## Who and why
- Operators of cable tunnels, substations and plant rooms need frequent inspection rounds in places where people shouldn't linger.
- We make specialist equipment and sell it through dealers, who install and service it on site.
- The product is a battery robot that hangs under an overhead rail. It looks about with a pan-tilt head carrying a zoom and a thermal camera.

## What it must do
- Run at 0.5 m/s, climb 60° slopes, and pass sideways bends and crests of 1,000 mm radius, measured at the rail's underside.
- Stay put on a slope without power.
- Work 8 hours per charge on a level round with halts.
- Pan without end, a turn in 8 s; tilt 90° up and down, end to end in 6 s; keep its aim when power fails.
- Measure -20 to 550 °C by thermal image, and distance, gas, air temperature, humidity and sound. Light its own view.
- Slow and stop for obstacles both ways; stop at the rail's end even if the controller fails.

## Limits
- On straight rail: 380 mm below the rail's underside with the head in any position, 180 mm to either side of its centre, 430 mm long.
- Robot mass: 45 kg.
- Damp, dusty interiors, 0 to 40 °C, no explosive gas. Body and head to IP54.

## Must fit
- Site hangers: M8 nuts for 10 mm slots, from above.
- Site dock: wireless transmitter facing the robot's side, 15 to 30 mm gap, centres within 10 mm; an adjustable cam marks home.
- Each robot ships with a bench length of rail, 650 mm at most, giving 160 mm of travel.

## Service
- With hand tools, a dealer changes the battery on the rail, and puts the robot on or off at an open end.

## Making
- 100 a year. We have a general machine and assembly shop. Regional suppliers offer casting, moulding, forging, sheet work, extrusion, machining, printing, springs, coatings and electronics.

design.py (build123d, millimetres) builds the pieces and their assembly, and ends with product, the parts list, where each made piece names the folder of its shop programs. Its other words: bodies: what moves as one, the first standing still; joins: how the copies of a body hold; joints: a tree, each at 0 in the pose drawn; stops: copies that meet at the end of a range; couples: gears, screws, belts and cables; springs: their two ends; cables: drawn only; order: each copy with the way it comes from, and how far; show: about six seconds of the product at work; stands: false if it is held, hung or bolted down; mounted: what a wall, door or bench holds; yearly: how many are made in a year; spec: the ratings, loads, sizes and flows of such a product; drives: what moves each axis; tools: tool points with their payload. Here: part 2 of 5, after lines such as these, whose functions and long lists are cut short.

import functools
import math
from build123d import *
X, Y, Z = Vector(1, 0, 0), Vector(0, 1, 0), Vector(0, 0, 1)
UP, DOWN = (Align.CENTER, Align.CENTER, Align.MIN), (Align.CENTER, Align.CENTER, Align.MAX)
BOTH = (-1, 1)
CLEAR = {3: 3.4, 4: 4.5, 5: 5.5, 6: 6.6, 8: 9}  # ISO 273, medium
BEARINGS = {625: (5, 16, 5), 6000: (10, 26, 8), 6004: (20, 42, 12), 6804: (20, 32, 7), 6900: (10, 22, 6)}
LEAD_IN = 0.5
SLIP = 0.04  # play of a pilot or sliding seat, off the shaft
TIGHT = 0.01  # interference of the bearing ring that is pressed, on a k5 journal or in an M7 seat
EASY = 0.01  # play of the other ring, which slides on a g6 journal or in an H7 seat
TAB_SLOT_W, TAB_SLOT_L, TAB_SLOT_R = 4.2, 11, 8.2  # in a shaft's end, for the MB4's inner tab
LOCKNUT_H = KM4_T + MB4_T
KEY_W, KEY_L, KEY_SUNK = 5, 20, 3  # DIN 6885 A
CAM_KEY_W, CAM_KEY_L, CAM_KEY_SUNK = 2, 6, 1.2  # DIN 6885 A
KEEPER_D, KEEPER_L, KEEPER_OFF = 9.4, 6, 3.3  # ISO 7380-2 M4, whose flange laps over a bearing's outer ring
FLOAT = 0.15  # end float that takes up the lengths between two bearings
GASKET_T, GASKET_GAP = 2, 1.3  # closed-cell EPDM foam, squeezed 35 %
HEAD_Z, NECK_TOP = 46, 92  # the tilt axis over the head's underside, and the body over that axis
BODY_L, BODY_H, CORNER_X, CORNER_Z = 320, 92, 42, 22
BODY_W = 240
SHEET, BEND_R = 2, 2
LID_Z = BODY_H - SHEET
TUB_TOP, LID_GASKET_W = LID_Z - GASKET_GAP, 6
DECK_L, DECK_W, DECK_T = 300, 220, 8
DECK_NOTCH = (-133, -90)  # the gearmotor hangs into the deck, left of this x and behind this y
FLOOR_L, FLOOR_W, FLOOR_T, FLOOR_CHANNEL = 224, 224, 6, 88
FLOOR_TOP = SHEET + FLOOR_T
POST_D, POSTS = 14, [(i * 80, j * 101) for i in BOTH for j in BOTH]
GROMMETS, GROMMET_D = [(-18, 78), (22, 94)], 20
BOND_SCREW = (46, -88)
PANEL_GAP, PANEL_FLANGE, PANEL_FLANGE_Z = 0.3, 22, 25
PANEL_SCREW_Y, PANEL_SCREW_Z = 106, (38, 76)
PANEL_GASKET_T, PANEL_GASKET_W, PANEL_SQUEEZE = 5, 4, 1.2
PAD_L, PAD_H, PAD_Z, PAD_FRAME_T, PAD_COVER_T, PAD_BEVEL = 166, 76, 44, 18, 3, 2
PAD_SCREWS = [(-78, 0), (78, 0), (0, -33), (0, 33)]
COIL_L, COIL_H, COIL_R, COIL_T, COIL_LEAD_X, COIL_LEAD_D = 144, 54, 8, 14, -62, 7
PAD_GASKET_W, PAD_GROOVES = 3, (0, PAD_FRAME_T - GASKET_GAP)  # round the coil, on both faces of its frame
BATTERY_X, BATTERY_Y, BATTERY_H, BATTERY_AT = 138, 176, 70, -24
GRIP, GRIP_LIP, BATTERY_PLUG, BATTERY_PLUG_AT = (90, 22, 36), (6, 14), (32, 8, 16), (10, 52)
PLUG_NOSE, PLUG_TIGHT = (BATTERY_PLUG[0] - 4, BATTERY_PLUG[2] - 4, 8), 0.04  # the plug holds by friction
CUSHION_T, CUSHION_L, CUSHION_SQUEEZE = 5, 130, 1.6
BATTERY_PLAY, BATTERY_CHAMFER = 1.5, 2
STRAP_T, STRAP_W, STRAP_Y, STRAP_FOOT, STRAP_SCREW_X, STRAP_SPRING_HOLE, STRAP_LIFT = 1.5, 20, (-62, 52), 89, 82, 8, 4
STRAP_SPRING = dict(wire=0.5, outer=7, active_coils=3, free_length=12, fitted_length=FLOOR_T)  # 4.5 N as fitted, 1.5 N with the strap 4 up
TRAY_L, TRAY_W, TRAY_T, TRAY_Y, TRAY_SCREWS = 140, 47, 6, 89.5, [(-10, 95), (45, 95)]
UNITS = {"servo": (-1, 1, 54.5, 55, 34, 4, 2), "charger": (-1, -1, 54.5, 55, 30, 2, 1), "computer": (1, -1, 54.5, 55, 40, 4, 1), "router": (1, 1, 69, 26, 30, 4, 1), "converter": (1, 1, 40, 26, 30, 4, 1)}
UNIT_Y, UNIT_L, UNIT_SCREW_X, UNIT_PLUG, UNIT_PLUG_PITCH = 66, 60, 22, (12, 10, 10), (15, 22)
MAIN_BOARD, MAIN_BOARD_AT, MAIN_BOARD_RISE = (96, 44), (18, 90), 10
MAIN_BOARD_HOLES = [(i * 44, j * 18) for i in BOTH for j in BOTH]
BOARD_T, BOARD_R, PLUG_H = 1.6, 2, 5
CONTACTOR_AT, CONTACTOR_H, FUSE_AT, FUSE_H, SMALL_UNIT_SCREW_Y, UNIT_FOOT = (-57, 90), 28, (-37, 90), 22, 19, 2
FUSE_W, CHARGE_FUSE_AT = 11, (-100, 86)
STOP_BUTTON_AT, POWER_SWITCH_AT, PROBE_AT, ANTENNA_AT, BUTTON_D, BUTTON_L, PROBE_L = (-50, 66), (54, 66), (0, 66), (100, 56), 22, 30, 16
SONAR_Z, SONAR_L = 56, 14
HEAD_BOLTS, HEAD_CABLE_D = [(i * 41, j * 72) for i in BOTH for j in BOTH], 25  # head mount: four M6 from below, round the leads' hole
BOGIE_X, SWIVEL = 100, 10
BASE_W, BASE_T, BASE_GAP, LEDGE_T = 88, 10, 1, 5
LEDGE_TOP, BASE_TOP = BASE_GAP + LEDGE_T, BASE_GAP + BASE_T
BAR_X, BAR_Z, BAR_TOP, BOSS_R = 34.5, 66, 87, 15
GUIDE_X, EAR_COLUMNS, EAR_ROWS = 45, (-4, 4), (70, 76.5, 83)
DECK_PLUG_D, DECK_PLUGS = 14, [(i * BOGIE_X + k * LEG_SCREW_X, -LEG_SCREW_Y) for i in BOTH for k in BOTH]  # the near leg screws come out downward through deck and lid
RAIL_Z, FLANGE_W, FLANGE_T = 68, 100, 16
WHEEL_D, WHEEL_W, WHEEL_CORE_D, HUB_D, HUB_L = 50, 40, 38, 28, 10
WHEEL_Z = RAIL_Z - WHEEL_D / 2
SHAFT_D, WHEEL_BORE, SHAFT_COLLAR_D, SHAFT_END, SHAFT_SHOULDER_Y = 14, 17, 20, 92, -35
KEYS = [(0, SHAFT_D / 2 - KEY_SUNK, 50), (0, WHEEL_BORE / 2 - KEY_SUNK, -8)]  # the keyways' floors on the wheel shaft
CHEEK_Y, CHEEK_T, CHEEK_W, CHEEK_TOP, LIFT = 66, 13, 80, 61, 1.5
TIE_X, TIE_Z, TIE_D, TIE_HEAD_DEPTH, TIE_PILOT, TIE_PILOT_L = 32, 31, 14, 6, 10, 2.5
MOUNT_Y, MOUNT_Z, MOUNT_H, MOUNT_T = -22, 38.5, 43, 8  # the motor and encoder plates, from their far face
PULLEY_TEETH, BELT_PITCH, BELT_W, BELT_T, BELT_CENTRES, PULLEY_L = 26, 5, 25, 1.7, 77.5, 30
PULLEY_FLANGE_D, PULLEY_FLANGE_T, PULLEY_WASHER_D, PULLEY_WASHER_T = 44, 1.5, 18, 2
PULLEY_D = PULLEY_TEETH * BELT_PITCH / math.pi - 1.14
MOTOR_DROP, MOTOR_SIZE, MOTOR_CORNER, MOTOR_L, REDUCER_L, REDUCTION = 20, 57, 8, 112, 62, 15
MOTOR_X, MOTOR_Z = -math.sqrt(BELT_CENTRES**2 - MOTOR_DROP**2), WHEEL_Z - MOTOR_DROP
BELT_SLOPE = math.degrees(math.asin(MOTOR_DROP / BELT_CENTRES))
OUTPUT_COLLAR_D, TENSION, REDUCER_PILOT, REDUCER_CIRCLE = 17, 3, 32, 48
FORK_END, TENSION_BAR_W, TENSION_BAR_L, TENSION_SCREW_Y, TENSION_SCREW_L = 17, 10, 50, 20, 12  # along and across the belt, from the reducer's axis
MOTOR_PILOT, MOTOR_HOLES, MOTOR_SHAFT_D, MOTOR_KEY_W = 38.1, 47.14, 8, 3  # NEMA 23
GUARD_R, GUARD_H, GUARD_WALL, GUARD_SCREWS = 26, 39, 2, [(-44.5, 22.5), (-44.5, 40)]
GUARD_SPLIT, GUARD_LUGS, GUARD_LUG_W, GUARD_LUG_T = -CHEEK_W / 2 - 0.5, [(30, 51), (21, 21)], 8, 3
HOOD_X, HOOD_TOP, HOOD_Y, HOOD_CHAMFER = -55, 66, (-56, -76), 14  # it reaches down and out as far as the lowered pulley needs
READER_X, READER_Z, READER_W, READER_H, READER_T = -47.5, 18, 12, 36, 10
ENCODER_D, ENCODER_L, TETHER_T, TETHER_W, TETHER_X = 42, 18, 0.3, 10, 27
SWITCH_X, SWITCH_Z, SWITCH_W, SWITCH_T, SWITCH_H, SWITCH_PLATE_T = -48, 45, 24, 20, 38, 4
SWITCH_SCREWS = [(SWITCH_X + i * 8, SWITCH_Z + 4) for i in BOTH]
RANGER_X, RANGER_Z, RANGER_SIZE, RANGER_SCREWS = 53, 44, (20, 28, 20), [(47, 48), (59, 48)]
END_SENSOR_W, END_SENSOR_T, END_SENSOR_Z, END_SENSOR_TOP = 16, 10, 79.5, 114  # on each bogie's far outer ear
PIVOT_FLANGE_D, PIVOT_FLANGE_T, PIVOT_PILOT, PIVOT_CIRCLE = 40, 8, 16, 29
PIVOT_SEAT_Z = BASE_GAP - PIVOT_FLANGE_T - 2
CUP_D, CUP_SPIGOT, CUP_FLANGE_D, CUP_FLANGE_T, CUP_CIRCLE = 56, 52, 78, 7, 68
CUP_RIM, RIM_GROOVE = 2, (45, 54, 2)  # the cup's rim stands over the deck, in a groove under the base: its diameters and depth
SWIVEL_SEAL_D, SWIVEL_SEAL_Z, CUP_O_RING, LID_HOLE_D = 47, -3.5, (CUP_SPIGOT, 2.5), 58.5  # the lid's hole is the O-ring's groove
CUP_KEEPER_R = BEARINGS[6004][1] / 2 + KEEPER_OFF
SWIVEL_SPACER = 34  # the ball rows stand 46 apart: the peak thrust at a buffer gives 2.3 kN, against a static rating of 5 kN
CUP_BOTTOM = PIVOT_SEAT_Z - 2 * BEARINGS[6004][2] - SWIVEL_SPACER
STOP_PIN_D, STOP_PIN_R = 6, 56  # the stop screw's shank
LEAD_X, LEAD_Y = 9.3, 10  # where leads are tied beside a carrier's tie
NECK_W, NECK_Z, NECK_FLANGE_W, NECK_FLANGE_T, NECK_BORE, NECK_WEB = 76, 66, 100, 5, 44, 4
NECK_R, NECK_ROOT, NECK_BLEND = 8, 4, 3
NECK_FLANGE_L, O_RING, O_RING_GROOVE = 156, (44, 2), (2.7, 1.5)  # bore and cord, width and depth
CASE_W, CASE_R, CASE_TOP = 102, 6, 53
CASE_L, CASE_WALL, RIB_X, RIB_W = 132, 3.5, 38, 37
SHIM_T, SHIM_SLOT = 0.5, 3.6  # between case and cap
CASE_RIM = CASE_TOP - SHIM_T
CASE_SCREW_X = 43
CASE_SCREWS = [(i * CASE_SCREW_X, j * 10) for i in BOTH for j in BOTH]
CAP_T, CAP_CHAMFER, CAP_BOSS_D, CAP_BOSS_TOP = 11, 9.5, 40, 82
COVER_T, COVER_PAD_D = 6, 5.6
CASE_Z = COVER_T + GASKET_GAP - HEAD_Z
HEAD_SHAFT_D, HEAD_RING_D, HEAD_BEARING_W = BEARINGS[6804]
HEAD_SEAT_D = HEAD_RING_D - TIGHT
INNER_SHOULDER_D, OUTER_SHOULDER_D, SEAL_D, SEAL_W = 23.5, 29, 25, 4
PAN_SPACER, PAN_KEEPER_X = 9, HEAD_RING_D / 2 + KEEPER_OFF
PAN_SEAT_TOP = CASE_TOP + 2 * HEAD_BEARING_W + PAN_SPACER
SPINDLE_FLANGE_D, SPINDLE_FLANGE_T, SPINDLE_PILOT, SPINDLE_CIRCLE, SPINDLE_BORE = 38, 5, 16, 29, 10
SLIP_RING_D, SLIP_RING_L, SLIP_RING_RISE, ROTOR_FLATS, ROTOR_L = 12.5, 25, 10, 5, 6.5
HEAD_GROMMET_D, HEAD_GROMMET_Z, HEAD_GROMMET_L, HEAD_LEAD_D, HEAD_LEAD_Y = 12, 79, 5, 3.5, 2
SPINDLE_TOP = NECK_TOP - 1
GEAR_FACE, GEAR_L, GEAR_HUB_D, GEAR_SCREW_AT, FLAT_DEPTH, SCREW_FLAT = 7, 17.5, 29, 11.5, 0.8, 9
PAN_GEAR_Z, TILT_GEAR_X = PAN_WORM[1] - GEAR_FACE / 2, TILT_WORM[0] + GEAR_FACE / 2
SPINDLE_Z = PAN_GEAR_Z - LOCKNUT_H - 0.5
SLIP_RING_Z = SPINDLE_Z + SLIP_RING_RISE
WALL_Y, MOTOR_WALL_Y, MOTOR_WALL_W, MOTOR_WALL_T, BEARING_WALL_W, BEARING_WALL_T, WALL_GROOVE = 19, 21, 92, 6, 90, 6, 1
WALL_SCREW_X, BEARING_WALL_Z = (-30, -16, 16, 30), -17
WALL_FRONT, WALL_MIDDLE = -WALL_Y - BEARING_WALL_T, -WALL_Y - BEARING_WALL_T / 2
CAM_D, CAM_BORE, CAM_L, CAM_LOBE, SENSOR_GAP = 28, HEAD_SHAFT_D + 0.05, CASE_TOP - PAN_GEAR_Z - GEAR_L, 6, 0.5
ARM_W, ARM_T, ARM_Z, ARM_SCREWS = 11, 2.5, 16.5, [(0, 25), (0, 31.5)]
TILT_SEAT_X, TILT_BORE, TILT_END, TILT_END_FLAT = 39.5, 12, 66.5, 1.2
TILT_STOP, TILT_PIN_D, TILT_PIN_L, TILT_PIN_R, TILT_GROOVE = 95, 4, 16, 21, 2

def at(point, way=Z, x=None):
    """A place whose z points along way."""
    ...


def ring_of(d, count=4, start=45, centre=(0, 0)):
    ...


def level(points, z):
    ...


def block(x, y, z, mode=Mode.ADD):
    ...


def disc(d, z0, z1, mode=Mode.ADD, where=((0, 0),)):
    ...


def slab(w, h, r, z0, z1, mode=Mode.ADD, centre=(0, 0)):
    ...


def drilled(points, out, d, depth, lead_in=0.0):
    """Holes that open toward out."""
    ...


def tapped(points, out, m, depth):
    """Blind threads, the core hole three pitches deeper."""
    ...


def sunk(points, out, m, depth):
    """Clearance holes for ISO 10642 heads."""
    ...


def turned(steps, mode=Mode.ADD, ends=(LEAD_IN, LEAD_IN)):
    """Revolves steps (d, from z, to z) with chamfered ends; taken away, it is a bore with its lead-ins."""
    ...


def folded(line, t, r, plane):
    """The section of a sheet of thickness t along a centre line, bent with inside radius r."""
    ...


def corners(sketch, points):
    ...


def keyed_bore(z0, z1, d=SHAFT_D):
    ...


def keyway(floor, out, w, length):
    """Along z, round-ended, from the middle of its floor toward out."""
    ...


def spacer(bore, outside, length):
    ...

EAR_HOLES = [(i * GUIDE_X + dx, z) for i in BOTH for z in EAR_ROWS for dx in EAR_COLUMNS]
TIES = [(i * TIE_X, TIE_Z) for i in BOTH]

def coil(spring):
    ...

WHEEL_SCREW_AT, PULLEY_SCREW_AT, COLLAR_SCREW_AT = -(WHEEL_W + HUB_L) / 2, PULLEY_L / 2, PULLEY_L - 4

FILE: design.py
def toothed(flange):
    with BuildPart() as part:
        disc(PULLEY_D, 0, PULLEY_L)
        disc(3.2, 0, PULLEY_L, Mode.SUBTRACT, ring_of(PULLEY_D - 1.2, PULLEY_TEETH, 90))
        if flange:
            disc(PULLEY_FLANGE_D, 0, flange)
            disc(PULLEY_FLANGE_D, PULLEY_L - flange, PULLEY_L)
        keyed_bore(0, PULLEY_L)
    return part.part


def make_pulley():
    """On the wheel shaft. It has no flanges, so the belt slides off it; its set screw lies in a tooth gap."""
    with BuildPart() as part:
        add(toothed(0))
        drilled([(0, -PULLEY_D / 2, PULLEY_SCREW_AT)], -Y, 4, PULLEY_D / 2)
    return part.part


def make_flanged_pulley():
    """On the reducer. It guides the belt, and comes off with it."""
    return toothed(PULLEY_FLANGE_T)


def make_belt():
    """The back of the belt, without its teeth"""
    with BuildPart() as part:
        with BuildSketch():
            middle, end = (MOTOR_X / 2, -MOTOR_DROP / 2), (0, 0)
            SlotCenterPoint(middle, end, PULLEY_D + 2 * BELT_T)
            SlotCenterPoint(middle, end, PULLEY_D, mode=Mode.SUBTRACT)
        extrude(amount=BELT_W)
    return part.part


REDUCER_HOLES = ring_of(REDUCER_CIRCLE, start=BELT_SLOPE)  # two on the belt's centre line and two outside its runs, where a key reaches them
REDUCER_SCREWS = [(MOTOR_X + x, MOTOR_Z + z) for x, z in REDUCER_HOLES]
BELT_LINE = Pos(MOTOR_X, MOTOR_Z) * Rot(0, 0, BELT_SLOPE)  # from the reducer's axis toward the wheel's
MOTOR_SCREWS = [(i * MOTOR_HOLES / 2, j * MOTOR_HOLES / 2) for i in BOTH for j in BOTH]
TETHER_SCREWS = [(i * TETHER_X, WHEEL_Z) for i in BOTH]


def mount_outline():
    """The part of the motor and encoder plates that is clamped between the ties."""
    with BuildSketch() as outline:
        with Locations((0, MOUNT_Z)):
            RectangleRounded(CHEEK_W, MOUNT_H, 6)
    return outline.sketch


def make_motor_plate():
    """A fork in which the reducer's pilot slides along the belt; three screws in slots lock it"""
    bottom, top = MOUNT_Z - MOUNT_H / 2, MOTOR_Z + MOTOR_SIZE / 2
    with BuildPart() as part:
        with BuildSketch() as outline:
            add(mount_outline())
            with Locations((MOTOR_X, bottom)):
                Rectangle(-MOTOR_X, top - bottom, align=(Align.MIN, Align.MIN))
            with Locations((MOTOR_X, MOTOR_Z)):
                RectangleRounded(MOTOR_SIZE, MOTOR_SIZE, 12)
            with Locations(BELT_LINE * Pos(-FORK_END, 0)):
                Rectangle(MOTOR_SIZE, 2 * MOTOR_SIZE, align=(Align.MAX, Align.CENTER), mode=Mode.SUBTRACT)
                SlotCenterToCenter(2 * FORK_END + TENSION, REDUCER_PILOT + 0.1, mode=Mode.SUBTRACT)
            with Locations(*REDUCER_SCREWS):
                SlotCenterToCenter(TENSION, CLEAR[4], rotation=BELT_SLOPE, mode=Mode.SUBTRACT)
            fillet(corners(outline, [(MOTOR_X + MOTOR_SIZE / 2, bottom), (-CHEEK_W / 2, top)]), 2.2)
        extrude(amount=MOUNT_T)
        drilled([(0, WHEEL_Z, MOUNT_T)], Z, SHAFT_COLLAR_D + 3, MOUNT_T)
        drilled(level(TIES, MOUNT_T), Z, TIE_PILOT, MOUNT_T)
        drilled(level(GUARD_SCREWS + GUARD_LUGS, MOUNT_T), Z, 3, MOUNT_T)
    return part.part


TENSION_HOLES = [(-TENSION_BAR_W / 2, j * TENSION_SCREW_Y, MOUNT_T / 2) for j in BOTH]


def make_tension_bar():
    """On the reducer's fourth screw. Its two set screws push on the fork's ends and so draw the belt taut"""
    with BuildPart() as part:
        Box(TENSION_BAR_W, TENSION_BAR_L, MOUNT_T, align=UP)
        drilled([(0, 0, MOUNT_T)], Z, CLEAR[4], MOUNT_T)
        drilled(TENSION_HOLES, -X, 4, TENSION_BAR_W)
    return part.part


def make_encoder_plate():
    with BuildPart() as part:
        extrude(mount_outline(), MOUNT_T)
        drilled([(0, WHEEL_Z, MOUNT_T)], Z, SHAFT_COLLAR_D + 3, MOUNT_T)
        drilled(level(TIES, MOUNT_T), Z, TIE_PILOT, MOUNT_T)
        drilled(level(TETHER_SCREWS, MOUNT_T), Z, 3, MOUNT_T)
    return part.part


GUARD_Y = MOUNT_Y - MOUNT_T


def belt_outline(wall):
    with BuildSketch() as outline:
        SlotCenterPoint((MOTOR_X / 2, (MOTOR_Z + WHEEL_Z) / 2), (0, WHEEL_Z), 2 * (GUARD_R - wall))
    return outline.sketch


def make_belt_guard():
    """A roofed band round the reducer's pulley, with a square hood beside the rail. It comes off past the cheek, and its two posts stand between the belt's runs."""
    left, bottom = MOTOR_X - GUARD_R, MOTOR_Z - GUARD_R
    with BuildPart() as part:
        for wall, mode in ((0, Mode.ADD), (GUARD_WALL, Mode.SUBTRACT)):
            extrude(belt_outline(wall), GUARD_H - wall, mode=mode)
            with BuildSketch(Plane.XY.offset(GUARD_Y - HOOD_Y[0] + wall)) as hood:
                with Locations((left - 0.5 + wall, bottom - 0.5 + wall)):
                    Rectangle(HOOD_X - left + 0.5 - 2 * wall, HOOD_TOP - bottom + 0.5 - 2 * wall, align=(Align.MIN, Align.MIN))
                chamfer(corners(hood, [(left, bottom)]), HOOD_CHAMFER - wall / 2)
            extrude(amount=HOOD_Y[0] - HOOD_Y[1] - 2 * wall, mode=mode)
        block((GUARD_SPLIT, CHEEK_W), (0, RAIL_Z + 10), (0, GUARD_H), Mode.SUBTRACT)
        block((-BASE_W / 2 - 1.5, CHEEK_W), (0, MOUNT_Z - MOUNT_H / 2), (0, GUARD_H), Mode.SUBTRACT)
        disc(11, 0, 5, Mode.SUBTRACT, REDUCER_SCREWS[1:])
        disc(7.5, 0, GUARD_H, where=GUARD_SCREWS)
        drilled(level(GUARD_SCREWS, GUARD_H), Z, CLEAR[3] + 0.2, GUARD_H)
    return part.part


def make_pulley_guard():
    """The band's other half, round the wheel's pulley: the cheek roofs it, the rail closes it above and the base below"""
    height, under_rail = CHEEK_Y + GUARD_Y - 0.5, FLANGE_W / 2 + GUARD_Y + 2
    with BuildPart() as part:
        with BuildSketch():
            for x, z in GUARD_LUGS:
                SlotCenterPoint((x / 2, (z + WHEEL_Z) / 2), (x, z), GUARD_LUG_W)
        extrude(amount=GUARD_LUG_T)
        extrude(belt_outline(0), height)
        extrude(belt_outline(GUARD_WALL), height, mode=Mode.SUBTRACT)
        block((2 * MOTOR_X, GUARD_SPLIT + 0.5), (-RAIL_Z, RAIL_Z), (0, height), Mode.SUBTRACT)
        block((GUARD_SPLIT, -11), (0, WHEEL_Z), (0, height), Mode.SUBTRACT)
        block((-26, 20), (RAIL_Z - 8, RAIL_Z + 3), (0, under_rail), Mode.SUBTRACT)
        drilled(level(GUARD_LUGS, GUARD_LUG_T), Z, CLEAR[3] + 0.2, GUARD_LUG_T)
    return part.part


# The reducer and the motor stand on their output faces, shafts toward +z.
ADAPTER_T, MOTOR_FLANGE_T, MOTOR_SHAFT_L, OUTPUT_L, OUTPUT_THREAD, LEAD_BOX = 22, 7, 21, 42.5, 12.5, 31


def make_reducer():
    with BuildPart() as part:
        disc(MOTOR_SIZE, ADAPTER_T - REDUCER_L, 0)
        slab(MOTOR_SIZE, MOTOR_SIZE, MOTOR_CORNER, -REDUCER_L, ADAPTER_T - REDUCER_L)
        disc(REDUCER_PILOT, 0, 3)
        turned([(MOTOR_PILOT, -REDUCER_L, 4 - REDUCER_L), (26.2, 4 - REDUCER_L, -33), (44, -33, -15), (OUTPUT_COLLAR_D + 0.1, -15, 3)], Mode.SUBTRACT, (0, 0))
        drilled(level(REDUCER_HOLES, 0), Z, 4, 11)
        drilled(level(MOTOR_SCREWS, -REDUCER_L), -Z, 4, 12)
    return part.part


REDUCER_KEY_AT = MOUNT_Y + KEYS[0][2] - 1


def make_reducer_output():
    """Planet carrier and keyed shaft, with a DIN 332 M5 centre hole."""
    with BuildPart() as part:
        turned([(43, -32.5, -15.1), (OUTPUT_COLLAR_D, -15.1, MOUNT_Y - SHAFT_SHOULDER_Y), (SHAFT_D, MOUNT_Y - SHAFT_SHOULDER_Y, OUTPUT_L)], ends=(0, LEAD_IN))
        with BuildSketch(Plane(origin=(0, SHAFT_D / 2 - KEY_SUNK, REDUCER_KEY_AT), x_dir=Z, z_dir=Y)):
            SlotOverall(KEY_L, KEY_W)
        extrude(amount=KEY_W)
        drilled([(0, 0, OUTPUT_L)], Z, 5, OUTPUT_THREAD)
    return part.part


def make_reducer_input():
    """Sun shaft with its keyed hub."""
    with BuildPart() as part:
        disc(26, 5 - REDUCER_L, -33)
        disc(MOTOR_SHAFT_D, 5 - REDUCER_L, MOTOR_SHAFT_L - REDUCER_L, Mode.SUBTRACT)
        block((-MOTOR_KEY_W / 2, MOTOR_KEY_W / 2), (0, (MOTOR_SHAFT_D + MOTOR_KEY_W) / 2), (5 - REDUCER_L, MOTOR_SHAFT_L - REDUCER_L), Mode.SUBTRACT)
    return part.part


def make_drive_motor():
    """Flange, stator, brake and encoder cap, with the lead box on the side toward the bogie."""
    with BuildPart() as part:
        slab(MOTOR_SIZE, MOTOR_SIZE, MOTOR_CORNER, -MOTOR_FLANGE_T, 0)
        with BuildSketch(Plane.XY.offset(-MOTOR_FLANGE_T)) as frame:
            Rectangle(MOTOR_SIZE, MOTOR_SIZE)
            chamfer(frame.vertices(), 16)
        extrude(amount=MOTOR_FLANGE_T + 46 - MOTOR_L)
        disc(MOTOR_SIZE - 2, 16 - MOTOR_L, 46 - MOTOR_L)
        disc(MOTOR_SIZE - 8, -MOTOR_L, 16 - MOTOR_L)
        block((20, LEAD_BOX), (-8, 16), (-MOTOR_L, 20 - MOTOR_L))
        disc(MOTOR_PILOT, 0, 1.6)
        turned([(10.1, -90, -54), (30.6, -54, -12), (MOTOR_SHAFT_D + 0.1, -12, 1.6)], Mode.SUBTRACT, (0, 0))
        drilled(level(MOTOR_SCREWS, 0), Z, CLEAR[4], MOTOR_FLANGE_T)
    return part.part


def make_drive_rotor():
    with BuildPart() as part:
        turned([(10, -89.9, -53.5), (30, -53.5, -12.1), (MOTOR_SHAFT_D, -12.1, MOTOR_SHAFT_L)], ends=(0, LEAD_IN))
        block((-MOTOR_KEY_W / 2, MOTOR_KEY_W / 2), (0, (MOTOR_SHAFT_D + MOTOR_KEY_W) / 2 - 0.3), (6, MOTOR_SHAFT_L - 2))
    return part.part


def make_encoder():
    """Rides on its hub, clear of the plate; like hub and tether, it has its origin on the wheel shaft's shoulder."""
    with BuildPart() as part:
        turned([(ENCODER_D, 0, ENCODER_L)], ends=(0, 1))
        turned([(22.1, 0, 6), (36, 6, 11), (22.1, 11, ENCODER_L)], Mode.SUBTRACT, (0, 0))
    return part.part


def make_encoder_tether():
    """Spring strip that only keeps the case from turning"""
    foot = SHAFT_SHOULDER_Y - MOUNT_Y + MOUNT_T
    half = [(ENCODER_D / 2 + 1, -TETHER_T / 2), (ENCODER_D / 2 + 1, foot + TETHER_T / 2), (TETHER_X + 4, foot + TETHER_T / 2)]
    with BuildPart() as part:
        extrude(folded([(-x, z) for x, z in half[::-1]] + half, TETHER_T, 2 * TETHER_T, Plane.XZ), TETHER_W / 2, both=True)
        disc(ENCODER_D - 2, -TETHER_T, 0)
        disc(26, -TETHER_T, 0, Mode.SUBTRACT)
        disc(CLEAR[3], foot, foot + TETHER_T, Mode.SUBTRACT, [(i * TETHER_X, 0) for i in BOTH])
    return part.part


def make_encoder_hub():
    """Hollow shaft with its code disc."""
    with BuildPart() as part:
        turned([(22, 0, 6.1), (35, 6.1, 10.9), (22, 10.9, ENCODER_L + 0.5), (HUB_D, ENCODER_L + 0.5, PULLEY_L)], ends=(0, LEAD_IN))
        keyed_bore(0, PULLEY_L)
        drilled([(0, -HUB_D / 2, COLLAR_SCREW_AT)], -Y, 4, HUB_D / 2)
    return part.part


def make_tag_reader():
    with BuildPart() as part:
        slab(READER_W, READER_H, 2, 0, READER_T, centre=(READER_X, READER_Z + READER_H / 2))
        drilled(level(GUARD_SCREWS, READER_T), Z, CLEAR[3], READER_T)
    return part.part


END_SENSOR_HOLES = [(dx, EAR_ROWS[-1]) for dx in EAR_COLUMNS]


def make_end_sensor():
    """On two of an ear's screws, looking up at the end flag"""
    with BuildPart() as part:
        slab(END_SENSOR_W, END_SENSOR_TOP - END_SENSOR_Z, 1, 0, END_SENSOR_T, centre=(0, (END_SENSOR_Z + END_SENSOR_TOP) / 2))
        drilled(level(END_SENSOR_HOLES, END_SENSOR_T), Z, CLEAR[3], END_SENSOR_T)
    return part.part


def make_switch_plate():
    with BuildPart() as part:
        slab(SWITCH_W + 2, BAR_TOP + 2 - SWITCH_Z + 2, 2, 0, SWITCH_PLATE_T, centre=(SWITCH_X, (BAR_TOP + SWITCH_Z) / 2))
        sunk(level(SWITCH_PLATE_HOLES, SWITCH_PLATE_T), Z, 3, SWITCH_PLATE_T)
        drilled(level(SWITCH_SCREWS, SWITCH_PLATE_T), Z, 3, SWITCH_PLATE_T)
    return part.part


SWITCH_PLATE_HOLES = EAR_HOLES[0:2] + EAR_HOLES[4:6]
SWITCH_TOP = SWITCH_Z + SWITCH_H


def make_limit_switch():
    with BuildPart() as part:
        slab(SWITCH_W, SWITCH_H, 2, 0, SWITCH_T, centre=(SWITCH_X, SWITCH_Z + SWITCH_H / 2))
        slab(SWITCH_W - 8, SWITCH_H - 14, 2, SWITCH_T, SWITCH_T + 1, centre=(SWITCH_X, SWITCH_Z + SWITCH_H / 2 + 2))
        drilled(level(SWITCH_SCREWS, SWITCH_T), Z, CLEAR[3], SWITCH_T)
    return part.part


def make_switch_head():
    """Turret, adjustable lever and roller, drawn as one piece at rest; the cam that trips it is part of the site's charging dock"""
    x, pivot = SWITCH_X + 6, SWITCH_TOP + 13
    with BuildPart() as part:
        slab(SWITCH_W - 4, 24, 2, 1, SWITCH_T - 1, centre=(SWITCH_X + 1, SWITCH_TOP + 12))
        disc(10, SWITCH_T - 1, SWITCH_T + 6, where=[(x, pivot)])
        with BuildSketch(Plane.XY.offset(SWITCH_T + 2)):
            with Locations((x, pivot)):
                SlotOverall(58, 10, rotation=90)
            with Locations((x, pivot - 23), (x, pivot - 16), (x, pivot + 12)):
                Circle(2, mode=Mode.SUBTRACT)
        extrude(amount=2)
        disc(13, SWITCH_T - 4, SWITCH_T + 2, where=[(x, pivot + 24)])
    return part.part


def make_ranger_bracket():
    with BuildPart() as part:
        slab(28, 30, 2, 0, SHEET, centre=(RANGER_X - 3, RANGER_Z + 14.5))
        drilled(level(EAR_HOLES[6:8] + RANGER_SCREWS + [(59, 68), (47, 59), (53, 59)], SHEET), Z, CLEAR[3], SHEET)
    return part.part


def make_ranger():
    """Behind its bracket, looking along the rail."""
    w, depth, h = RANGER_SIZE
    with BuildPart() as part:
        slab(w, h, 2, -depth, 0, centre=(RANGER_X, RANGER_Z + h / 2))
        drilled(level(RANGER_SCREWS, 0), Z, 3, 7)
        drilled([(RANGER_X + w / 2, RANGER_Z + h / 2, z) for z in (-6, -15)], X, 8, 1)
    return part.part


def make_cable_tie():
    """Round a carrier's tie and the leads on its +x side"""
    with BuildPart() as part:
        for wall, mode in ((1, Mode.ADD), (0, Mode.SUBTRACT)):
            r, R = 3.5 + wall, TIE_D / 2 + wall
            lean = math.asin((R - r) / LEAD_X)
            with BuildSketch():
                Circle(R)
                with Locations((LEAD_X, 0)):
                    Circle(r)
                half = [(LEAD_X + r * math.sin(lean), r * math.cos(lean)), (R * math.sin(lean), R * math.cos(lean))]
                Polygon(*half, *[(x, -y) for x, y in half[::-1]], align=None)
            extrude(amount=2.5, mode=mode)
    return part.part


PIVOT_END = CUP_BOTTOM - LOCKNUT_H - 1


def make_pivot():
    """Hangs under the bogie base; the swivel's seal runs on its flange"""
    under = BASE_GAP - PIVOT_FLANGE_T
    with BuildPart() as part:
        turned([(BEARINGS[6004][0] - EASY, PIVOT_END, PIVOT_SEAT_Z), (26, PIVOT_SEAT_Z, BASE_GAP), (PIVOT_PILOT - SLIP, BASE_GAP, BASE_TOP - 2)])
        turned([(PIVOT_FLANGE_D, under, BASE_GAP)], ends=(1, 0))
        drilled(level(ring_of(PIVOT_CIRCLE), BASE_GAP), Z, 5, PIVOT_FLANGE_T + 2)
        keyway((TAB_SLOT_R, 0, PIVOT_END), X, TAB_SLOT_W, 2 * TAB_SLOT_L)
    return part.part


CUP_TOP = -DECK_T - SHEET


def make_swivel_cup():
    """Carries the deck on the swivel's two bearings; the upper one is pressed, the lower slides in under the keepers; its rim holds the lip seal"""
    _, seat, w = BEARINGS[6004]
    with BuildPart() as part:
        turned([(CUP_D, CUP_BOTTOM, CUP_TOP - CUP_FLANGE_T), (CUP_FLANGE_D, CUP_TOP - CUP_FLANGE_T, CUP_TOP), (CUP_SPIGOT - 0.3, CUP_TOP, CUP_RIM)])
        turned([(seat + EASY, CUP_BOTTOM, PIVOT_SEAT_Z - w), (seat - TIGHT, PIVOT_SEAT_Z - w, PIVOT_SEAT_Z), (36, PIVOT_SEAT_Z, PIVOT_SEAT_Z + 1.5),
                (PIVOT_FLANGE_D + 3, PIVOT_SEAT_Z + 1.5, SWIVEL_SEAL_Z), (SWIVEL_SEAL_D - TIGHT, SWIVEL_SEAL_Z, CUP_RIM)], Mode.SUBTRACT)
        drilled(level(ring_of(CUP_CIRCLE), CUP_TOP), Z, CLEAR[5], CUP_FLANGE_T)
        tapped([(0, j * CUP_KEEPER_R, CUP_BOTTOM) for j in BOTH], -Z, 4, 8)
    return part.part


def make_pivot_spacer():
    return spacer(BEARINGS[6004][0] + 0.1, 26, SWIVEL_SPACER)


def make_cup_spacer():
    return spacer(37, BEARINGS[6004][1] - 0.1, SWIVEL_SPACER)


# ================================================================ body
CUP_SCREWS = [p for i in BOTH for p in ring_of(CUP_CIRCLE, centre=(i * BOGIE_X, 0))]
SWIVELS = [(i * BOGIE_X, 0) for i in BOTH]


def make_deck():
    play = 0.5
    with BuildPart() as part:
        with BuildSketch() as outline:
            (x, y), w, d = DECK_NOTCH, DECK_L / 2, DECK_W / 2
            Polygon((-w, -d), (w, -d), (w, d), (x, d), (x, y), (-w, y), align=None)
            fillet(outline.vertices(), 6)
            with Locations(*SWIVELS):
                Circle(CUP_SPIGOT / 2, mode=Mode.SUBTRACT)
            with Locations(*GROMMETS):
                Circle(GROMMET_D / 2, mode=Mode.SUBTRACT)
            with Locations(*DECK_PLUGS):
                Circle(DECK_PLUG_D / 2, mode=Mode.SUBTRACT)
            half = SWIVEL - math.degrees(play / STOP_PIN_R)
            for centre in SWIVELS:  # the swivels' stop slots
                with BuildLine(mode=Mode.PRIVATE):
                    way = CenterArc(centre, STOP_PIN_R, 90 - half, 2 * half)
                SlotArc(way, STOP_PIN_D + 2 * play, mode=Mode.SUBTRACT)
        extrude(amount=DECK_T)
        drilled(level(CUP_SCREWS, DECK_T), Z, 5, DECK_T)
        sunk(level([BOND_SCREW], DECK_T), Z, 4, DECK_T)
        sunk(level(POSTS, DECK_T), Z, 5, DECK_T)
    return part.part


def make_lid():
    with BuildPart() as part:
        slab(BODY_L, BODY_W, 1, 0, SHEET)
        drilled(level(SWIVELS, SHEET), Z, LID_HOLE_D, SHEET)
        drilled(level(CUP_SCREWS + POSTS, SHEET), Z, CLEAR[5], SHEET)
        drilled(level(GROMMETS, SHEET), Z, GROMMET_D, SHEET)
        drilled(level(DECK_PLUGS, SHEET), Z, DECK_PLUG_D, SHEET)
        drilled(level([BOND_SCREW], SHEET), Z, CLEAR[4], SHEET)
    return part.part


def make_lid_gasket():
    """Sticks under the lid's rim; the edges of tub and panels sink into it"""
    with BuildPart() as part:
        slab(BODY_L, BODY_W, 1, 0, GASKET_T)
        slab(BODY_L - 2 * LID_GASKET_W, BODY_W - 2 * LID_GASKET_W, 2, 0, GASKET_T, Mode.SUBTRACT)
    return part.part


def grommet_for(holes):
    with BuildPart() as part:
        turned([(GROMMET_D + 4, CUP_TOP - 1.5, CUP_TOP), (GROMMET_D + 0.2, CUP_TOP, 0), (GROMMET_D + 4, 0, 1.5)], ends=(1, 1))
        for x, y, d in holes:
            disc(d, CUP_TOP - 1.5, 1.5, Mode.SUBTRACT, [(x, y)])
    return part.part


def make_deck_plug():
    """Pushed up from inside the body, flush with the deck"""
    with BuildPart() as part:
        turned([(DECK_PLUG_D + 4, CUP_TOP - 2, CUP_TOP), (DECK_PLUG_D + 0.2, CUP_TOP, 0)])
    return part.part


def body_outline(inset):
    """The right half of the body's side view from the bottom up, moved inward."""
    slope = math.atan2(CORNER_Z, CORNER_X)
    return [(BODY_L / 2 - CORNER_X - inset * math.tan(slope / 2), inset), (BODY_L / 2 - inset, CORNER_Z + inset * math.tan(math.pi / 4 - slope / 2)), (BODY_L / 2 - inset, TUB_TOP)]


TUB_LINE = [(-x, z) for x, z in body_outline(SHEET / 2)[::-1]] + body_outline(SHEET / 2)


def make_tub():
    with BuildPart() as part:
        extrude(folded(TUB_LINE, SHEET, BEND_R, Plane.XZ), BODY_W / 2, both=True)
        drilled(level(POSTS, SHEET), Z, CLEAR[5], SHEET)
        drilled(level(HEAD_BOLTS, SHEET), Z, CLEAR[6], SHEET)
        drilled(level(STRAP_SCREWS + TRAY_SCREWS, SHEET), Z, 5, SHEET)
        drilled([(0, 0, SHEET)], Z, HEAD_CABLE_D, SHEET)
        for i in BOTH:
            drilled([(i * BODY_L / 2, j * PANEL_SCREW_Y, z) for j in BOTH for z in PANEL_SCREW_Z], i * X, 5, SHEET)
            drilled([(i * BODY_L / 2, side * UNIT_Y + j * UNIT_SCREW_X, z) for end, side, z, *_ in UNITS.values() if end == i for j in BOTH], i * X, CLEAR[4], SHEET)
            drilled([(i * BODY_L / 2, 0, SONAR_Z)], i * X, BUTTON_D + 0.3, SHEET)
    return part.part


PANEL_X = BODY_L / 2 - SHEET  # the outside of a panel's flanges
PANEL_LINE = [(i * (PANEL_X - SHEET / 2), y) for i, y in ((-1, PANEL_FLANGE), (-1, SHEET / 2), (1, SHEET / 2), (1, PANEL_FLANGE))]


def side_panel():
    """Its outer face at y = 0, its two flanges toward +y."""
    (x0, z0), (x1, z1), _ = body_outline(SHEET + PANEL_GAP)
    flat = PANEL_X - SHEET - BEND_R
    edge = z0 + (flat - x0) * (z1 - z0) / (x1 - x0)
    with BuildPart() as part:
        extrude(folded(PANEL_LINE, SHEET, BEND_R, Plane.XY.offset(PANEL_FLANGE_Z)), TUB_TOP - PANEL_FLANGE_Z)
        with BuildSketch(Plane.XZ):
            half = [(x0, z0), (flat, edge), (flat, PANEL_FLANGE_Z)]
            Polygon(*half, *[(-x, z) for x, z in half[::-1]], align=None)
        extrude(amount=-SHEET)
        for i in BOTH:
            drilled([(i * PANEL_X, BODY_W / 2 - PANEL_SCREW_Y, z) for z in PANEL_SCREW_Z], i * X, 5.4, SHEET)
    return part.part


def make_pad_panel():
    with BuildPart() as part:
        add(side_panel())
        drilled([(x, 0, PAD_Z + z) for x, z in PAD_SCREWS], -Y, 4.2, SHEET)
        drilled([(COIL_LEAD_X, 0, PAD_Z)], -Y, 2 * COIL_LEAD_D, SHEET)  # the lead bears on the acetal frame, clear of this edge
    return part.part


def make_service_panel():
    """The far side: stop button, power switch, air probe and antenna"""
    with BuildPart() as part:
        add(side_panel())
        drilled([(-x, 0, z) for x, z in (STOP_BUTTON_AT, POWER_SWITCH_AT, PROBE_AT)], -Y, BUTTON_D + 0.3, SHEET)
        drilled([(-ANTENNA_AT[0], 0, ANTENNA_AT[1])], -Y, 12.5, SHEET)
    return part.part


def make_panel_gasket():
    """Sticks behind a panel's lower edge and wipes the tub, from one flange round to the other"""
    outer, inner = ([*body_outline(inset)[:2], (BODY_L / 2 - inset, PANEL_FLANGE_Z)] for inset in (SHEET - PANEL_SQUEEZE, SHEET - PANEL_SQUEEZE + PANEL_GASKET_W))
    with BuildPart() as part:
        with BuildSketch():
            Polygon(*[(-x, z) for x, z in outer[::-1]], *outer, *inner[::-1], *[(-x, z) for x, z in inner], align=None)
        extrude(amount=PANEL_GASKET_T)
    return part.part


def pad_ring():
    with BuildSketch() as ring:
        RectangleRounded(COIL_L + 2 * PAD_GASKET_W, COIL_H + 2 * PAD_GASKET_W, COIL_R + PAD_GASKET_W)
        RectangleRounded(COIL_L, COIL_H, COIL_R, mode=Mode.SUBTRACT)
    return ring.sketch


def make_pad_gasket():
    """One seals the cover to the frame and one the frame to the panel, inside the screws"""
    with BuildPart() as part:
        extrude(pad_ring(), GASKET_T)
    return part.part


def make_pad_frame():
    with BuildPart() as part:
        slab(PAD_L + 2 * PAD_BEVEL, PAD_H + 2 * PAD_BEVEL, 2 + PAD_BEVEL, 0, PAD_FRAME_T)
        chamfer(part.edges().group_by(Axis.Z)[-1], PAD_BEVEL)
        slab(COIL_L, COIL_H, COIL_R, PAD_FRAME_T - COIL_T, PAD_FRAME_T, Mode.SUBTRACT)
        for z in PAD_GROOVES:
            extrude(Plane.XY.offset(z) * pad_ring(), GASKET_GAP, mode=Mode.SUBTRACT)
        drilled(level(PAD_SCREWS, PAD_FRAME_T), Z, CLEAR[3], PAD_FRAME_T)
        drilled([(COIL_LEAD_X, 0, PAD_FRAME_T)], Z, COIL_LEAD_D, PAD_FRAME_T)
    return part.part


def make_pad_cover():
    with BuildPart() as part:
        slab(PAD_L, PAD_H, 2, 0, PAD_COVER_T)
        drilled(level(PAD_SCREWS, PAD_COVER_T), Z, CLEAR[3], PAD_COVER_T)
    return part.part


FERRITE_T = 9


def make_ferrite():
    with BuildPart() as part:
        slab(COIL_L - 0.4, COIL_H - 0.4, COIL_R, 0, FERRITE_T)
    return part.part


def make_charging_coil():
    with BuildPart() as part:
        with BuildSketch(Plane.XY.offset(FERRITE_T)):
            SlotOverall(COIL_L - 6, COIL_H - 4)
            SlotOverall(COIL_L - 42, COIL_H - 40, mode=Mode.SUBTRACT)
        extrude(amount=COIL_T - FERRITE_T)
    return part.part


STRAP_SCREWS = [(i * STRAP_SCREW_X, y) for y in STRAP_Y for i in BOTH]
MAIN_BOARD_FEET = [(MAIN_BOARD_AT[0] + x, MAIN_BOARD_AT[1] + y) for x, y in MAIN_BOARD_HOLES]
SMALL_UNIT_SCREWS = [(x, y + j * SMALL_UNIT_SCREW_Y) for x, y in (CONTACTOR_AT, FUSE_AT) for j in BOTH]

CHARGE_FUSE_SCREWS = [(CHARGE_FUSE_AT[0], CHARGE_FUSE_AT[1] + j * SMALL_UNIT_SCREW_Y) for j in BOTH]


def make_floor():
    """Carries head, battery and tray; the head's leads are taped down in its channel under the battery"""
    with BuildPart() as part:
        with BuildSketch():
            RectangleRounded(FLOOR_L, FLOOR_W, 4)
            Circle(HEAD_CABLE_D / 2, mode=Mode.SUBTRACT)
            SlotCenterPoint((FLOOR_CHANNEL / 2, 0), (FLOOR_CHANNEL, 0), 10, mode=Mode.SUBTRACT)
        extrude(amount=FLOOR_T)
        drilled(level(POSTS, FLOOR_T), Z, CLEAR[5], FLOOR_T)
        drilled(level(HEAD_BOLTS, FLOOR_T), Z, 6, FLOOR_T)
        drilled(level(TRAY_SCREWS, FLOOR_T), Z, CLEAR[4], FLOOR_T)
        drilled(level(STRAP_SCREWS, FLOOR_T), Z, STRAP_SPRING_HOLE, FLOOR_T)
        drilled(level(CHARGE_FUSE_SCREWS, FLOOR_T), Z, 3, FLOOR_T)
    return part.part


def make_post():
    length = LID_Z - FLOOR_TOP
    with BuildPart() as part:
        turned([(POST_D, 0, length)])
        tapped([(0, 0, 0)], -Z, 5, 14)
        tapped([(0, 0, length)], Z, 5, 14)
    return part.part


def make_cushion():
    """Sticks under a strap's top"""
    with BuildPart() as part:
        slab(CUSHION_L, STRAP_W, 2, 0, CUSHION_T)
    return part.part


def make_battery():
    """A recessed grip in its front, and one socket for all its leads in its back"""
    front, (w, depth, h), (x, z) = -BATTERY_Y / 2, GRIP, BATTERY_PLUG_AT
    with BuildPart() as part:
        Box(BATTERY_X, BATTERY_Y, BATTERY_H, align=UP)
        fillet(part.edges().filter_by(Axis.Y), 3)
        chamfer(part.edges().group_by(Axis.Y)[-1], BATTERY_CHAMFER)
        block((-w / 2, w / 2), (front, front + depth), ((BATTERY_H - h) / 2, (BATTERY_H + h) / 2), Mode.SUBTRACT)
        block((-w / 2, w / 2), (front, front + GRIP_LIP[0]), ((BATTERY_H + h) / 2 - GRIP_LIP[1], (BATTERY_H + h) / 2))
        with Locations(at((x, -front, z - FLOOR_TOP), Y, X)):
            Box(*PLUG_NOSE, align=DOWN, mode=Mode.SUBTRACT)
    return part.part


def make_battery_plug():
    w, length, h = BATTERY_PLUG
    with BuildPart() as part:
        slab(w, h, 2, 0, length)
        Box(PLUG_NOSE[0] + PLUG_TIGHT, PLUG_NOSE[1] + PLUG_TIGHT, PLUG_NOSE[2], align=DOWN)
    return part.part


CUSHION_Z = BATTERY_H - CUSHION_SQUEEZE
STRAP_X, STRAP_TOP = BATTERY_X / 2 + BATTERY_PLAY + STRAP_T / 2, CUSHION_Z + CUSHION_T + STRAP_T / 2
STRAP_HALF = [(STRAP_X, STRAP_TOP), (STRAP_X, STRAP_T / 2), (STRAP_FOOT, STRAP_T / 2)]
STRAP_LINE = [(-x, z) for x, z in STRAP_HALF[::-1]] + STRAP_HALF


def make_battery_strap():
    """With its screws six turns back, the springs lift it 4 and its cushion 2.4 clear: the unplugged battery slides out over the floor, behind the pad panel"""
    with BuildPart() as part:
        extrude(folded(STRAP_LINE, STRAP_T, STRAP_T, Plane.XZ), STRAP_W / 2, both=True)
        drilled([(i * STRAP_SCREW_X, 0, STRAP_T) for i in BOTH], Z, 5.4, STRAP_T)
    return part.part


def make_strap_spring():
    return coil(STRAP_SPRING)


UNIT_SCREWS = [(i * UNIT_SCREW_X, 0) for i in BOTH]


def make_tray():
    """Slides out behind the service panel with main board, contactor and main fuse"""
    with BuildPart() as part:
        slab(TRAY_L, TRAY_W, 2, 0, TRAY_T, centre=(0, TRAY_Y))
        drilled(level(TRAY_SCREWS, TRAY_T), Z, 4, TRAY_T)
        drilled(level(MAIN_BOARD_FEET + SMALL_UNIT_SCREWS, TRAY_T), Z, 3, TRAY_T)
    return part.part


def unit_plugs(name):
    *_, height, columns, rows = UNITS[name]
    return [((c - (columns - 1) / 2) * UNIT_PLUG_PITCH[0], (r - (rows - 1) / 2) * UNIT_PLUG_PITCH[1], height) for r in range(rows) for c in range(columns)]


def boxed_unit(name):
    """An electronic unit on its mounting face, with its keyed plugs in their sockets."""
    width, height = UNITS[name][3:5]
    with BuildPart() as part:
        slab(UNIT_L, width, 2, 0, height)
        drilled(level(UNIT_SCREWS, 0), -Z, 4, 7)
        with Locations(*unit_plugs(name)):
            Box(*UNIT_PLUG, align=UP)
    return part.part


def small_unit(width, height):
    with BuildPart() as part:
        slab(min(width, 12), 2 * SMALL_UNIT_SCREW_Y + 8, 2, 0, UNIT_FOOT)
        slab(width, 28, 2, 0, height)
        drilled([(0, j * SMALL_UNIT_SCREW_Y, UNIT_FOOT) for j in BOTH], Z, CLEAR[3], UNIT_FOOT)
    return part.part


def bare_board(size, holes):
    with BuildPart() as part:
        slab(*size, BOARD_R, 0, BOARD_T)
        drilled(level(holes, BOARD_T), Z, 3.2, BOARD_T)
    return part.part


def make_main_board():
    return bare_board(MAIN_BOARD, MAIN_BOARD_HOLES)


def panel_device(thread, depth, head):
    with BuildPart() as part:
        turned([(thread, -depth, 0), *head], ends=(LEAD_IN, 1.5))
    return part.part


# ================================================================ head
def make_neck():
    """Its flange is bolted from outside, past the front and back of the centre housing."""
    web, (width, depth) = NECK_TOP - NECK_WEB, O_RING_GROOVE
    with BuildPart() as part:
        slab(NECK_W + 2 * NECK_ROOT, NECK_W + 2 * NECK_ROOT, NECK_R + NECK_ROOT, NECK_TOP - NECK_FLANGE_T - NECK_ROOT, NECK_TOP)
        chamfer(part.edges().group_by(Axis.Z)[0], NECK_BLEND)
        slab(NECK_W, NECK_W, NECK_R, NECK_Z, NECK_TOP)
        slab(NECK_FLANGE_W, NECK_FLANGE_L, NECK_R, NECK_TOP - NECK_FLANGE_T, NECK_TOP)
        drilled([(0, 0, NECK_Z)], -Z, NECK_BORE, web - NECK_Z, 1)
        drilled([(0, 0, web)], -Z, SPINDLE_PILOT, NECK_WEB, LEAD_IN)
        sunk(level(ring_of(SPINDLE_CIRCLE), NECK_TOP), Z, 4, NECK_WEB)
        drilled(level(HEAD_BOLTS, NECK_TOP), Z, CLEAR[6], NECK_FLANGE_T)
        with BuildSketch(Plane.XY.offset(NECK_TOP)):
            Circle(O_RING[0] / 2 + width)
            Circle(O_RING[0] / 2, mode=Mode.SUBTRACT)
        extrude(amount=-depth, mode=Mode.SUBTRACT)
    return part.part


CAM_KEY_R = HEAD_SHAFT_D / 2 - CAM_KEY_SUNK
CAM_KEYWAY_R = CAM_KEY_R + CAM_KEY_W + 0.1
PAN_KEY, TILT_KEY = (CAM_KEY_R, 0, CASE_TOP - CAM_L / 2), (0, -CAM_KEY_R, TILT_SEAT_X - CAM_L / 2)  # the floors of the home cams' keyways


def make_pan_spindle():
    """Stands still; the head turns round it. The slip ring sits in its lower end and its leads' grommet in the upper"""
    top, ring_top = NECK_TOP - NECK_WEB, SLIP_RING_Z + SLIP_RING_L
    under, flat = top - SPINDLE_FLANGE_T, PAN_GEAR_Z + GEAR_SCREW_AT
    with BuildPart() as part:
        turned([(HEAD_SHAFT_D - EASY, SPINDLE_Z, PAN_SEAT_TOP), (SEAL_D, PAN_SEAT_TOP, under), (SPINDLE_FLANGE_D, under, top), (SPINDLE_PILOT - SLIP, top, SPINDLE_TOP)])
        turned([(SLIP_RING_D, SPINDLE_Z, ring_top), (SPINDLE_BORE, ring_top, HEAD_GROMMET_Z), (HEAD_GROMMET_D, HEAD_GROMMET_Z, SPINDLE_TOP)], Mode.SUBTRACT)
        drilled(level(ring_of(SPINDLE_CIRCLE), top), Z, 4, SPINDLE_FLANGE_T)
        block((-10, 10), (-HEAD_SHAFT_D, FLAT_DEPTH - HEAD_SHAFT_D / 2), (flat - SCREW_FLAT / 2, flat + SCREW_FLAT / 2), Mode.SUBTRACT)
        keyway((TAB_SLOT_R, 0, SPINDLE_Z), X, TAB_SLOT_W, 2 * TAB_SLOT_L)
        keyway(PAN_KEY, X, CAM_KEY_W, CAM_KEY_L)
    return part.part


def make_head_grommet():
    """Grips the slip ring's two leads, which run unbroken to their plugs on main board and router"""
    with BuildPart() as part:
        turned([(HEAD_GROMMET_D + 0.2, 0, HEAD_GROMMET_L)])
        disc(HEAD_LEAD_D, 0, HEAD_GROMMET_L, Mode.SUBTRACT, [(0, j * HEAD_LEAD_Y) for j in BOTH])
    return part.part


def make_slip_ring():
    with BuildPart() as part:
        disc(SLIP_RING_D - 0.1, 0, SLIP_RING_L)
        turned([(7.1, 0, 3), (9, 3, 21)], Mode.SUBTRACT, (0, 0))
    return part.part


def make_slip_ring_rotor():
    with BuildPart() as part:
        turned([(7, -ROTOR_L, 3.1), (8.9, 3.1, 20.9)], ends=(0, 0))
        for i in BOTH:
            block((i * ROTOR_FLATS / 2, i * 4), (-4, 4), (-ROTOR_L, -1), Mode.SUBTRACT)
    return part.part


def make_rotor_arm():
    """Two prongs reach up into the spindle and turn the slip ring's rotor; its leads come straight down between them"""
    gap, prong_top = ROTOR_FLATS + 0.3, SLIP_RING_Z - 2
    with BuildPart() as part:
        block((-ARM_W / 2, ARM_W / 2), (WALL_FRONT - ARM_T, 3), (ARM_Z, ARM_Z + ARM_T))
        block((-ARM_W / 2, ARM_W / 2), (WALL_FRONT - ARM_T, WALL_FRONT), (ARM_Z, ARM_SCREWS[1][1] + 4))
        disc(ARM_W, ARM_Z, prong_top)
        block((-gap / 2, gap / 2), (-9, ARM_W), (ARM_Z, prong_top), Mode.SUBTRACT)
        drilled([(x, WALL_FRONT, z) for x, z in ARM_SCREWS], Y, CLEAR[3] + 0.2, ARM_T)
    return part.part


WALL_SCREWS = [(x, y) for y in (WALL_MIDDLE, MOTOR_WALL_Y + MOTOR_WALL_T / 2) for x in WALL_SCREW_X]
CASE_DOWELS = [(i * CASE_SCREW_X, 0) for i in BOTH]
CAP_TOP, CAP_HEAD_DEPTH = CASE_TOP + CAP_T, 7.5


def make_head_cap():
    """The chamfered top of the centre housing, and the base plate of both worm drives."""
    with BuildPart() as part:
        block((-CASE_W / 2, CASE_W / 2), (-CASE_L / 2, CASE_L / 2), (CASE_TOP, CAP_TOP))
        chamfer(part.edges().group_by(Axis.Z)[-1], CAP_CHAMFER)
        slab(CASE_W, CASE_L, CASE_R, CASE_TOP, CAP_TOP, Mode.INTERSECT)
        disc(CAP_BOSS_D, CAP_TOP, CAP_BOSS_TOP)
        turned([(HEAD_SEAT_D, CASE_TOP, PAN_SEAT_TOP), (OUTER_SHOULDER_D, PAN_SEAT_TOP, CAP_BOSS_TOP - SEAL_W), (HEAD_SEAT_D, CAP_BOSS_TOP - SEAL_W, CAP_BOSS_TOP)], Mode.SUBTRACT)
        slab(BEARING_WALL_W + 5, BEARING_WALL_T + 0.1, 2.5, CASE_TOP, CASE_TOP + WALL_GROOVE, Mode.SUBTRACT, (0, WALL_MIDDLE))
        sunk(level(WALL_SCREWS, CAP_TOP), Z, 3, CAP_T)
        drilled(level(CASE_SCREWS, CAP_TOP), Z, CLEAR[3], CAP_T)
        drilled(level(CASE_SCREWS, CAP_TOP), Z, 6, CAP_HEAD_DEPTH)
        drilled(level(CASE_DOWELS, CASE_TOP), -Z, 3.1, 5, 0.3)
        tapped([(i * PAN_KEEPER_X, 0, CASE_TOP) for i in BOTH], -Z, 4, KEEPER_L + 1.2)
    return part.part


def case_section():
    """A thin wall, thickened at each side for the tilt bearings."""
    with BuildSketch() as room:
        RectangleRounded(CASE_W - 2 * CASE_WALL, CASE_L - 2 * CASE_WALL, CASE_R - CASE_WALL)
        with Locations(*[(i * CASE_W / 2, 0) for i in BOTH]):
            RectangleRounded(CASE_W - 2 * RIB_X, RIB_W, 1, mode=Mode.SUBTRACT)
        fillet(corners(room, [(i * (CASE_W / 2 - CASE_WALL), j * RIB_W / 2) for i in BOTH for j in BOTH]), 2)
    with BuildSketch() as section:
        RectangleRounded(CASE_W, CASE_L, CASE_R)
        add(room.sketch, mode=Mode.SUBTRACT)
    return section.sketch


TILT_SEATS = {-1: TILT_SEAT_X, 1: TILT_SEAT_X - FLOAT}


def make_head_case():
    play = 0.4
    half = TILT_STOP - math.degrees(play / TILT_PIN_R)
    with BuildPart() as part:
        extrude(Plane.XY.offset(CASE_Z) * case_section(), CASE_RIM - CASE_Z)
        for i in BOTH:
            drilled([(i * CASE_W / 2, 0, 0)], i * X, HEAD_SEAT_D, CASE_W / 2 - TILT_SEATS[i], LEAD_IN)
            drilled([(i * CASE_W / 2, 0, 0)], i * X, OUTER_SHOULDER_D, CASE_W / 2 - RIB_X)
            with BuildSketch(Plane.YZ.offset(i * CASE_W / 2)):  # the tilt's stop grooves
                with BuildLine(mode=Mode.PRIVATE):
                    way = CenterArc((0, 0), TILT_PIN_R, 90 - half, 2 * half)
                SlotArc(way, TILT_PIN_D + 2 * play)
            extrude(amount=TILT_GROOVE, dir=-i * X, mode=Mode.SUBTRACT)
        tapped(level(CASE_SCREWS, CASE_RIM), Z, 3, 8)
        tapped(level(CASE_SCREWS, CASE_Z), -Z, 3, 8)
        drilled(level(CASE_DOWELS, CASE_RIM), Z, 3, 6)
        drilled(level(CASE_DOWELS, CASE_RIM), Z, 2.8, 7)
    return part.part


def make_cap_shim():
    """Half of the case's rim. The tilt worm hangs from the cap, so the shims' thickness, chosen in steps of 0.025, sets its backlash to within 0.02.
    With the cap screws eased, a shim pulls out sideways"""
    with BuildPart() as part:
        with BuildSketch():
            add(case_section())
            with Locations((0.1, 0)):
                Rectangle(CASE_W, CASE_L, align=(Align.MAX, Align.CENTER), mode=Mode.SUBTRACT)
            with Locations(*[(RIB_X, y) for x, y in CASE_SCREWS + CASE_DOWELS if x > 0]):
                SlotCenterToCenter(2 * (CASE_SCREW_X - RIB_X), SHIM_SLOT, mode=Mode.SUBTRACT)
        extrude(amount=SHIM_T)
    return part.part


def make_case_gasket():
    with BuildPart() as part:
        extrude(case_section(), GASKET_T)
        drilled(level(CASE_SCREWS, GASKET_T), Z, COVER_PAD_D + 0.4, GASKET_T)
    return part.part
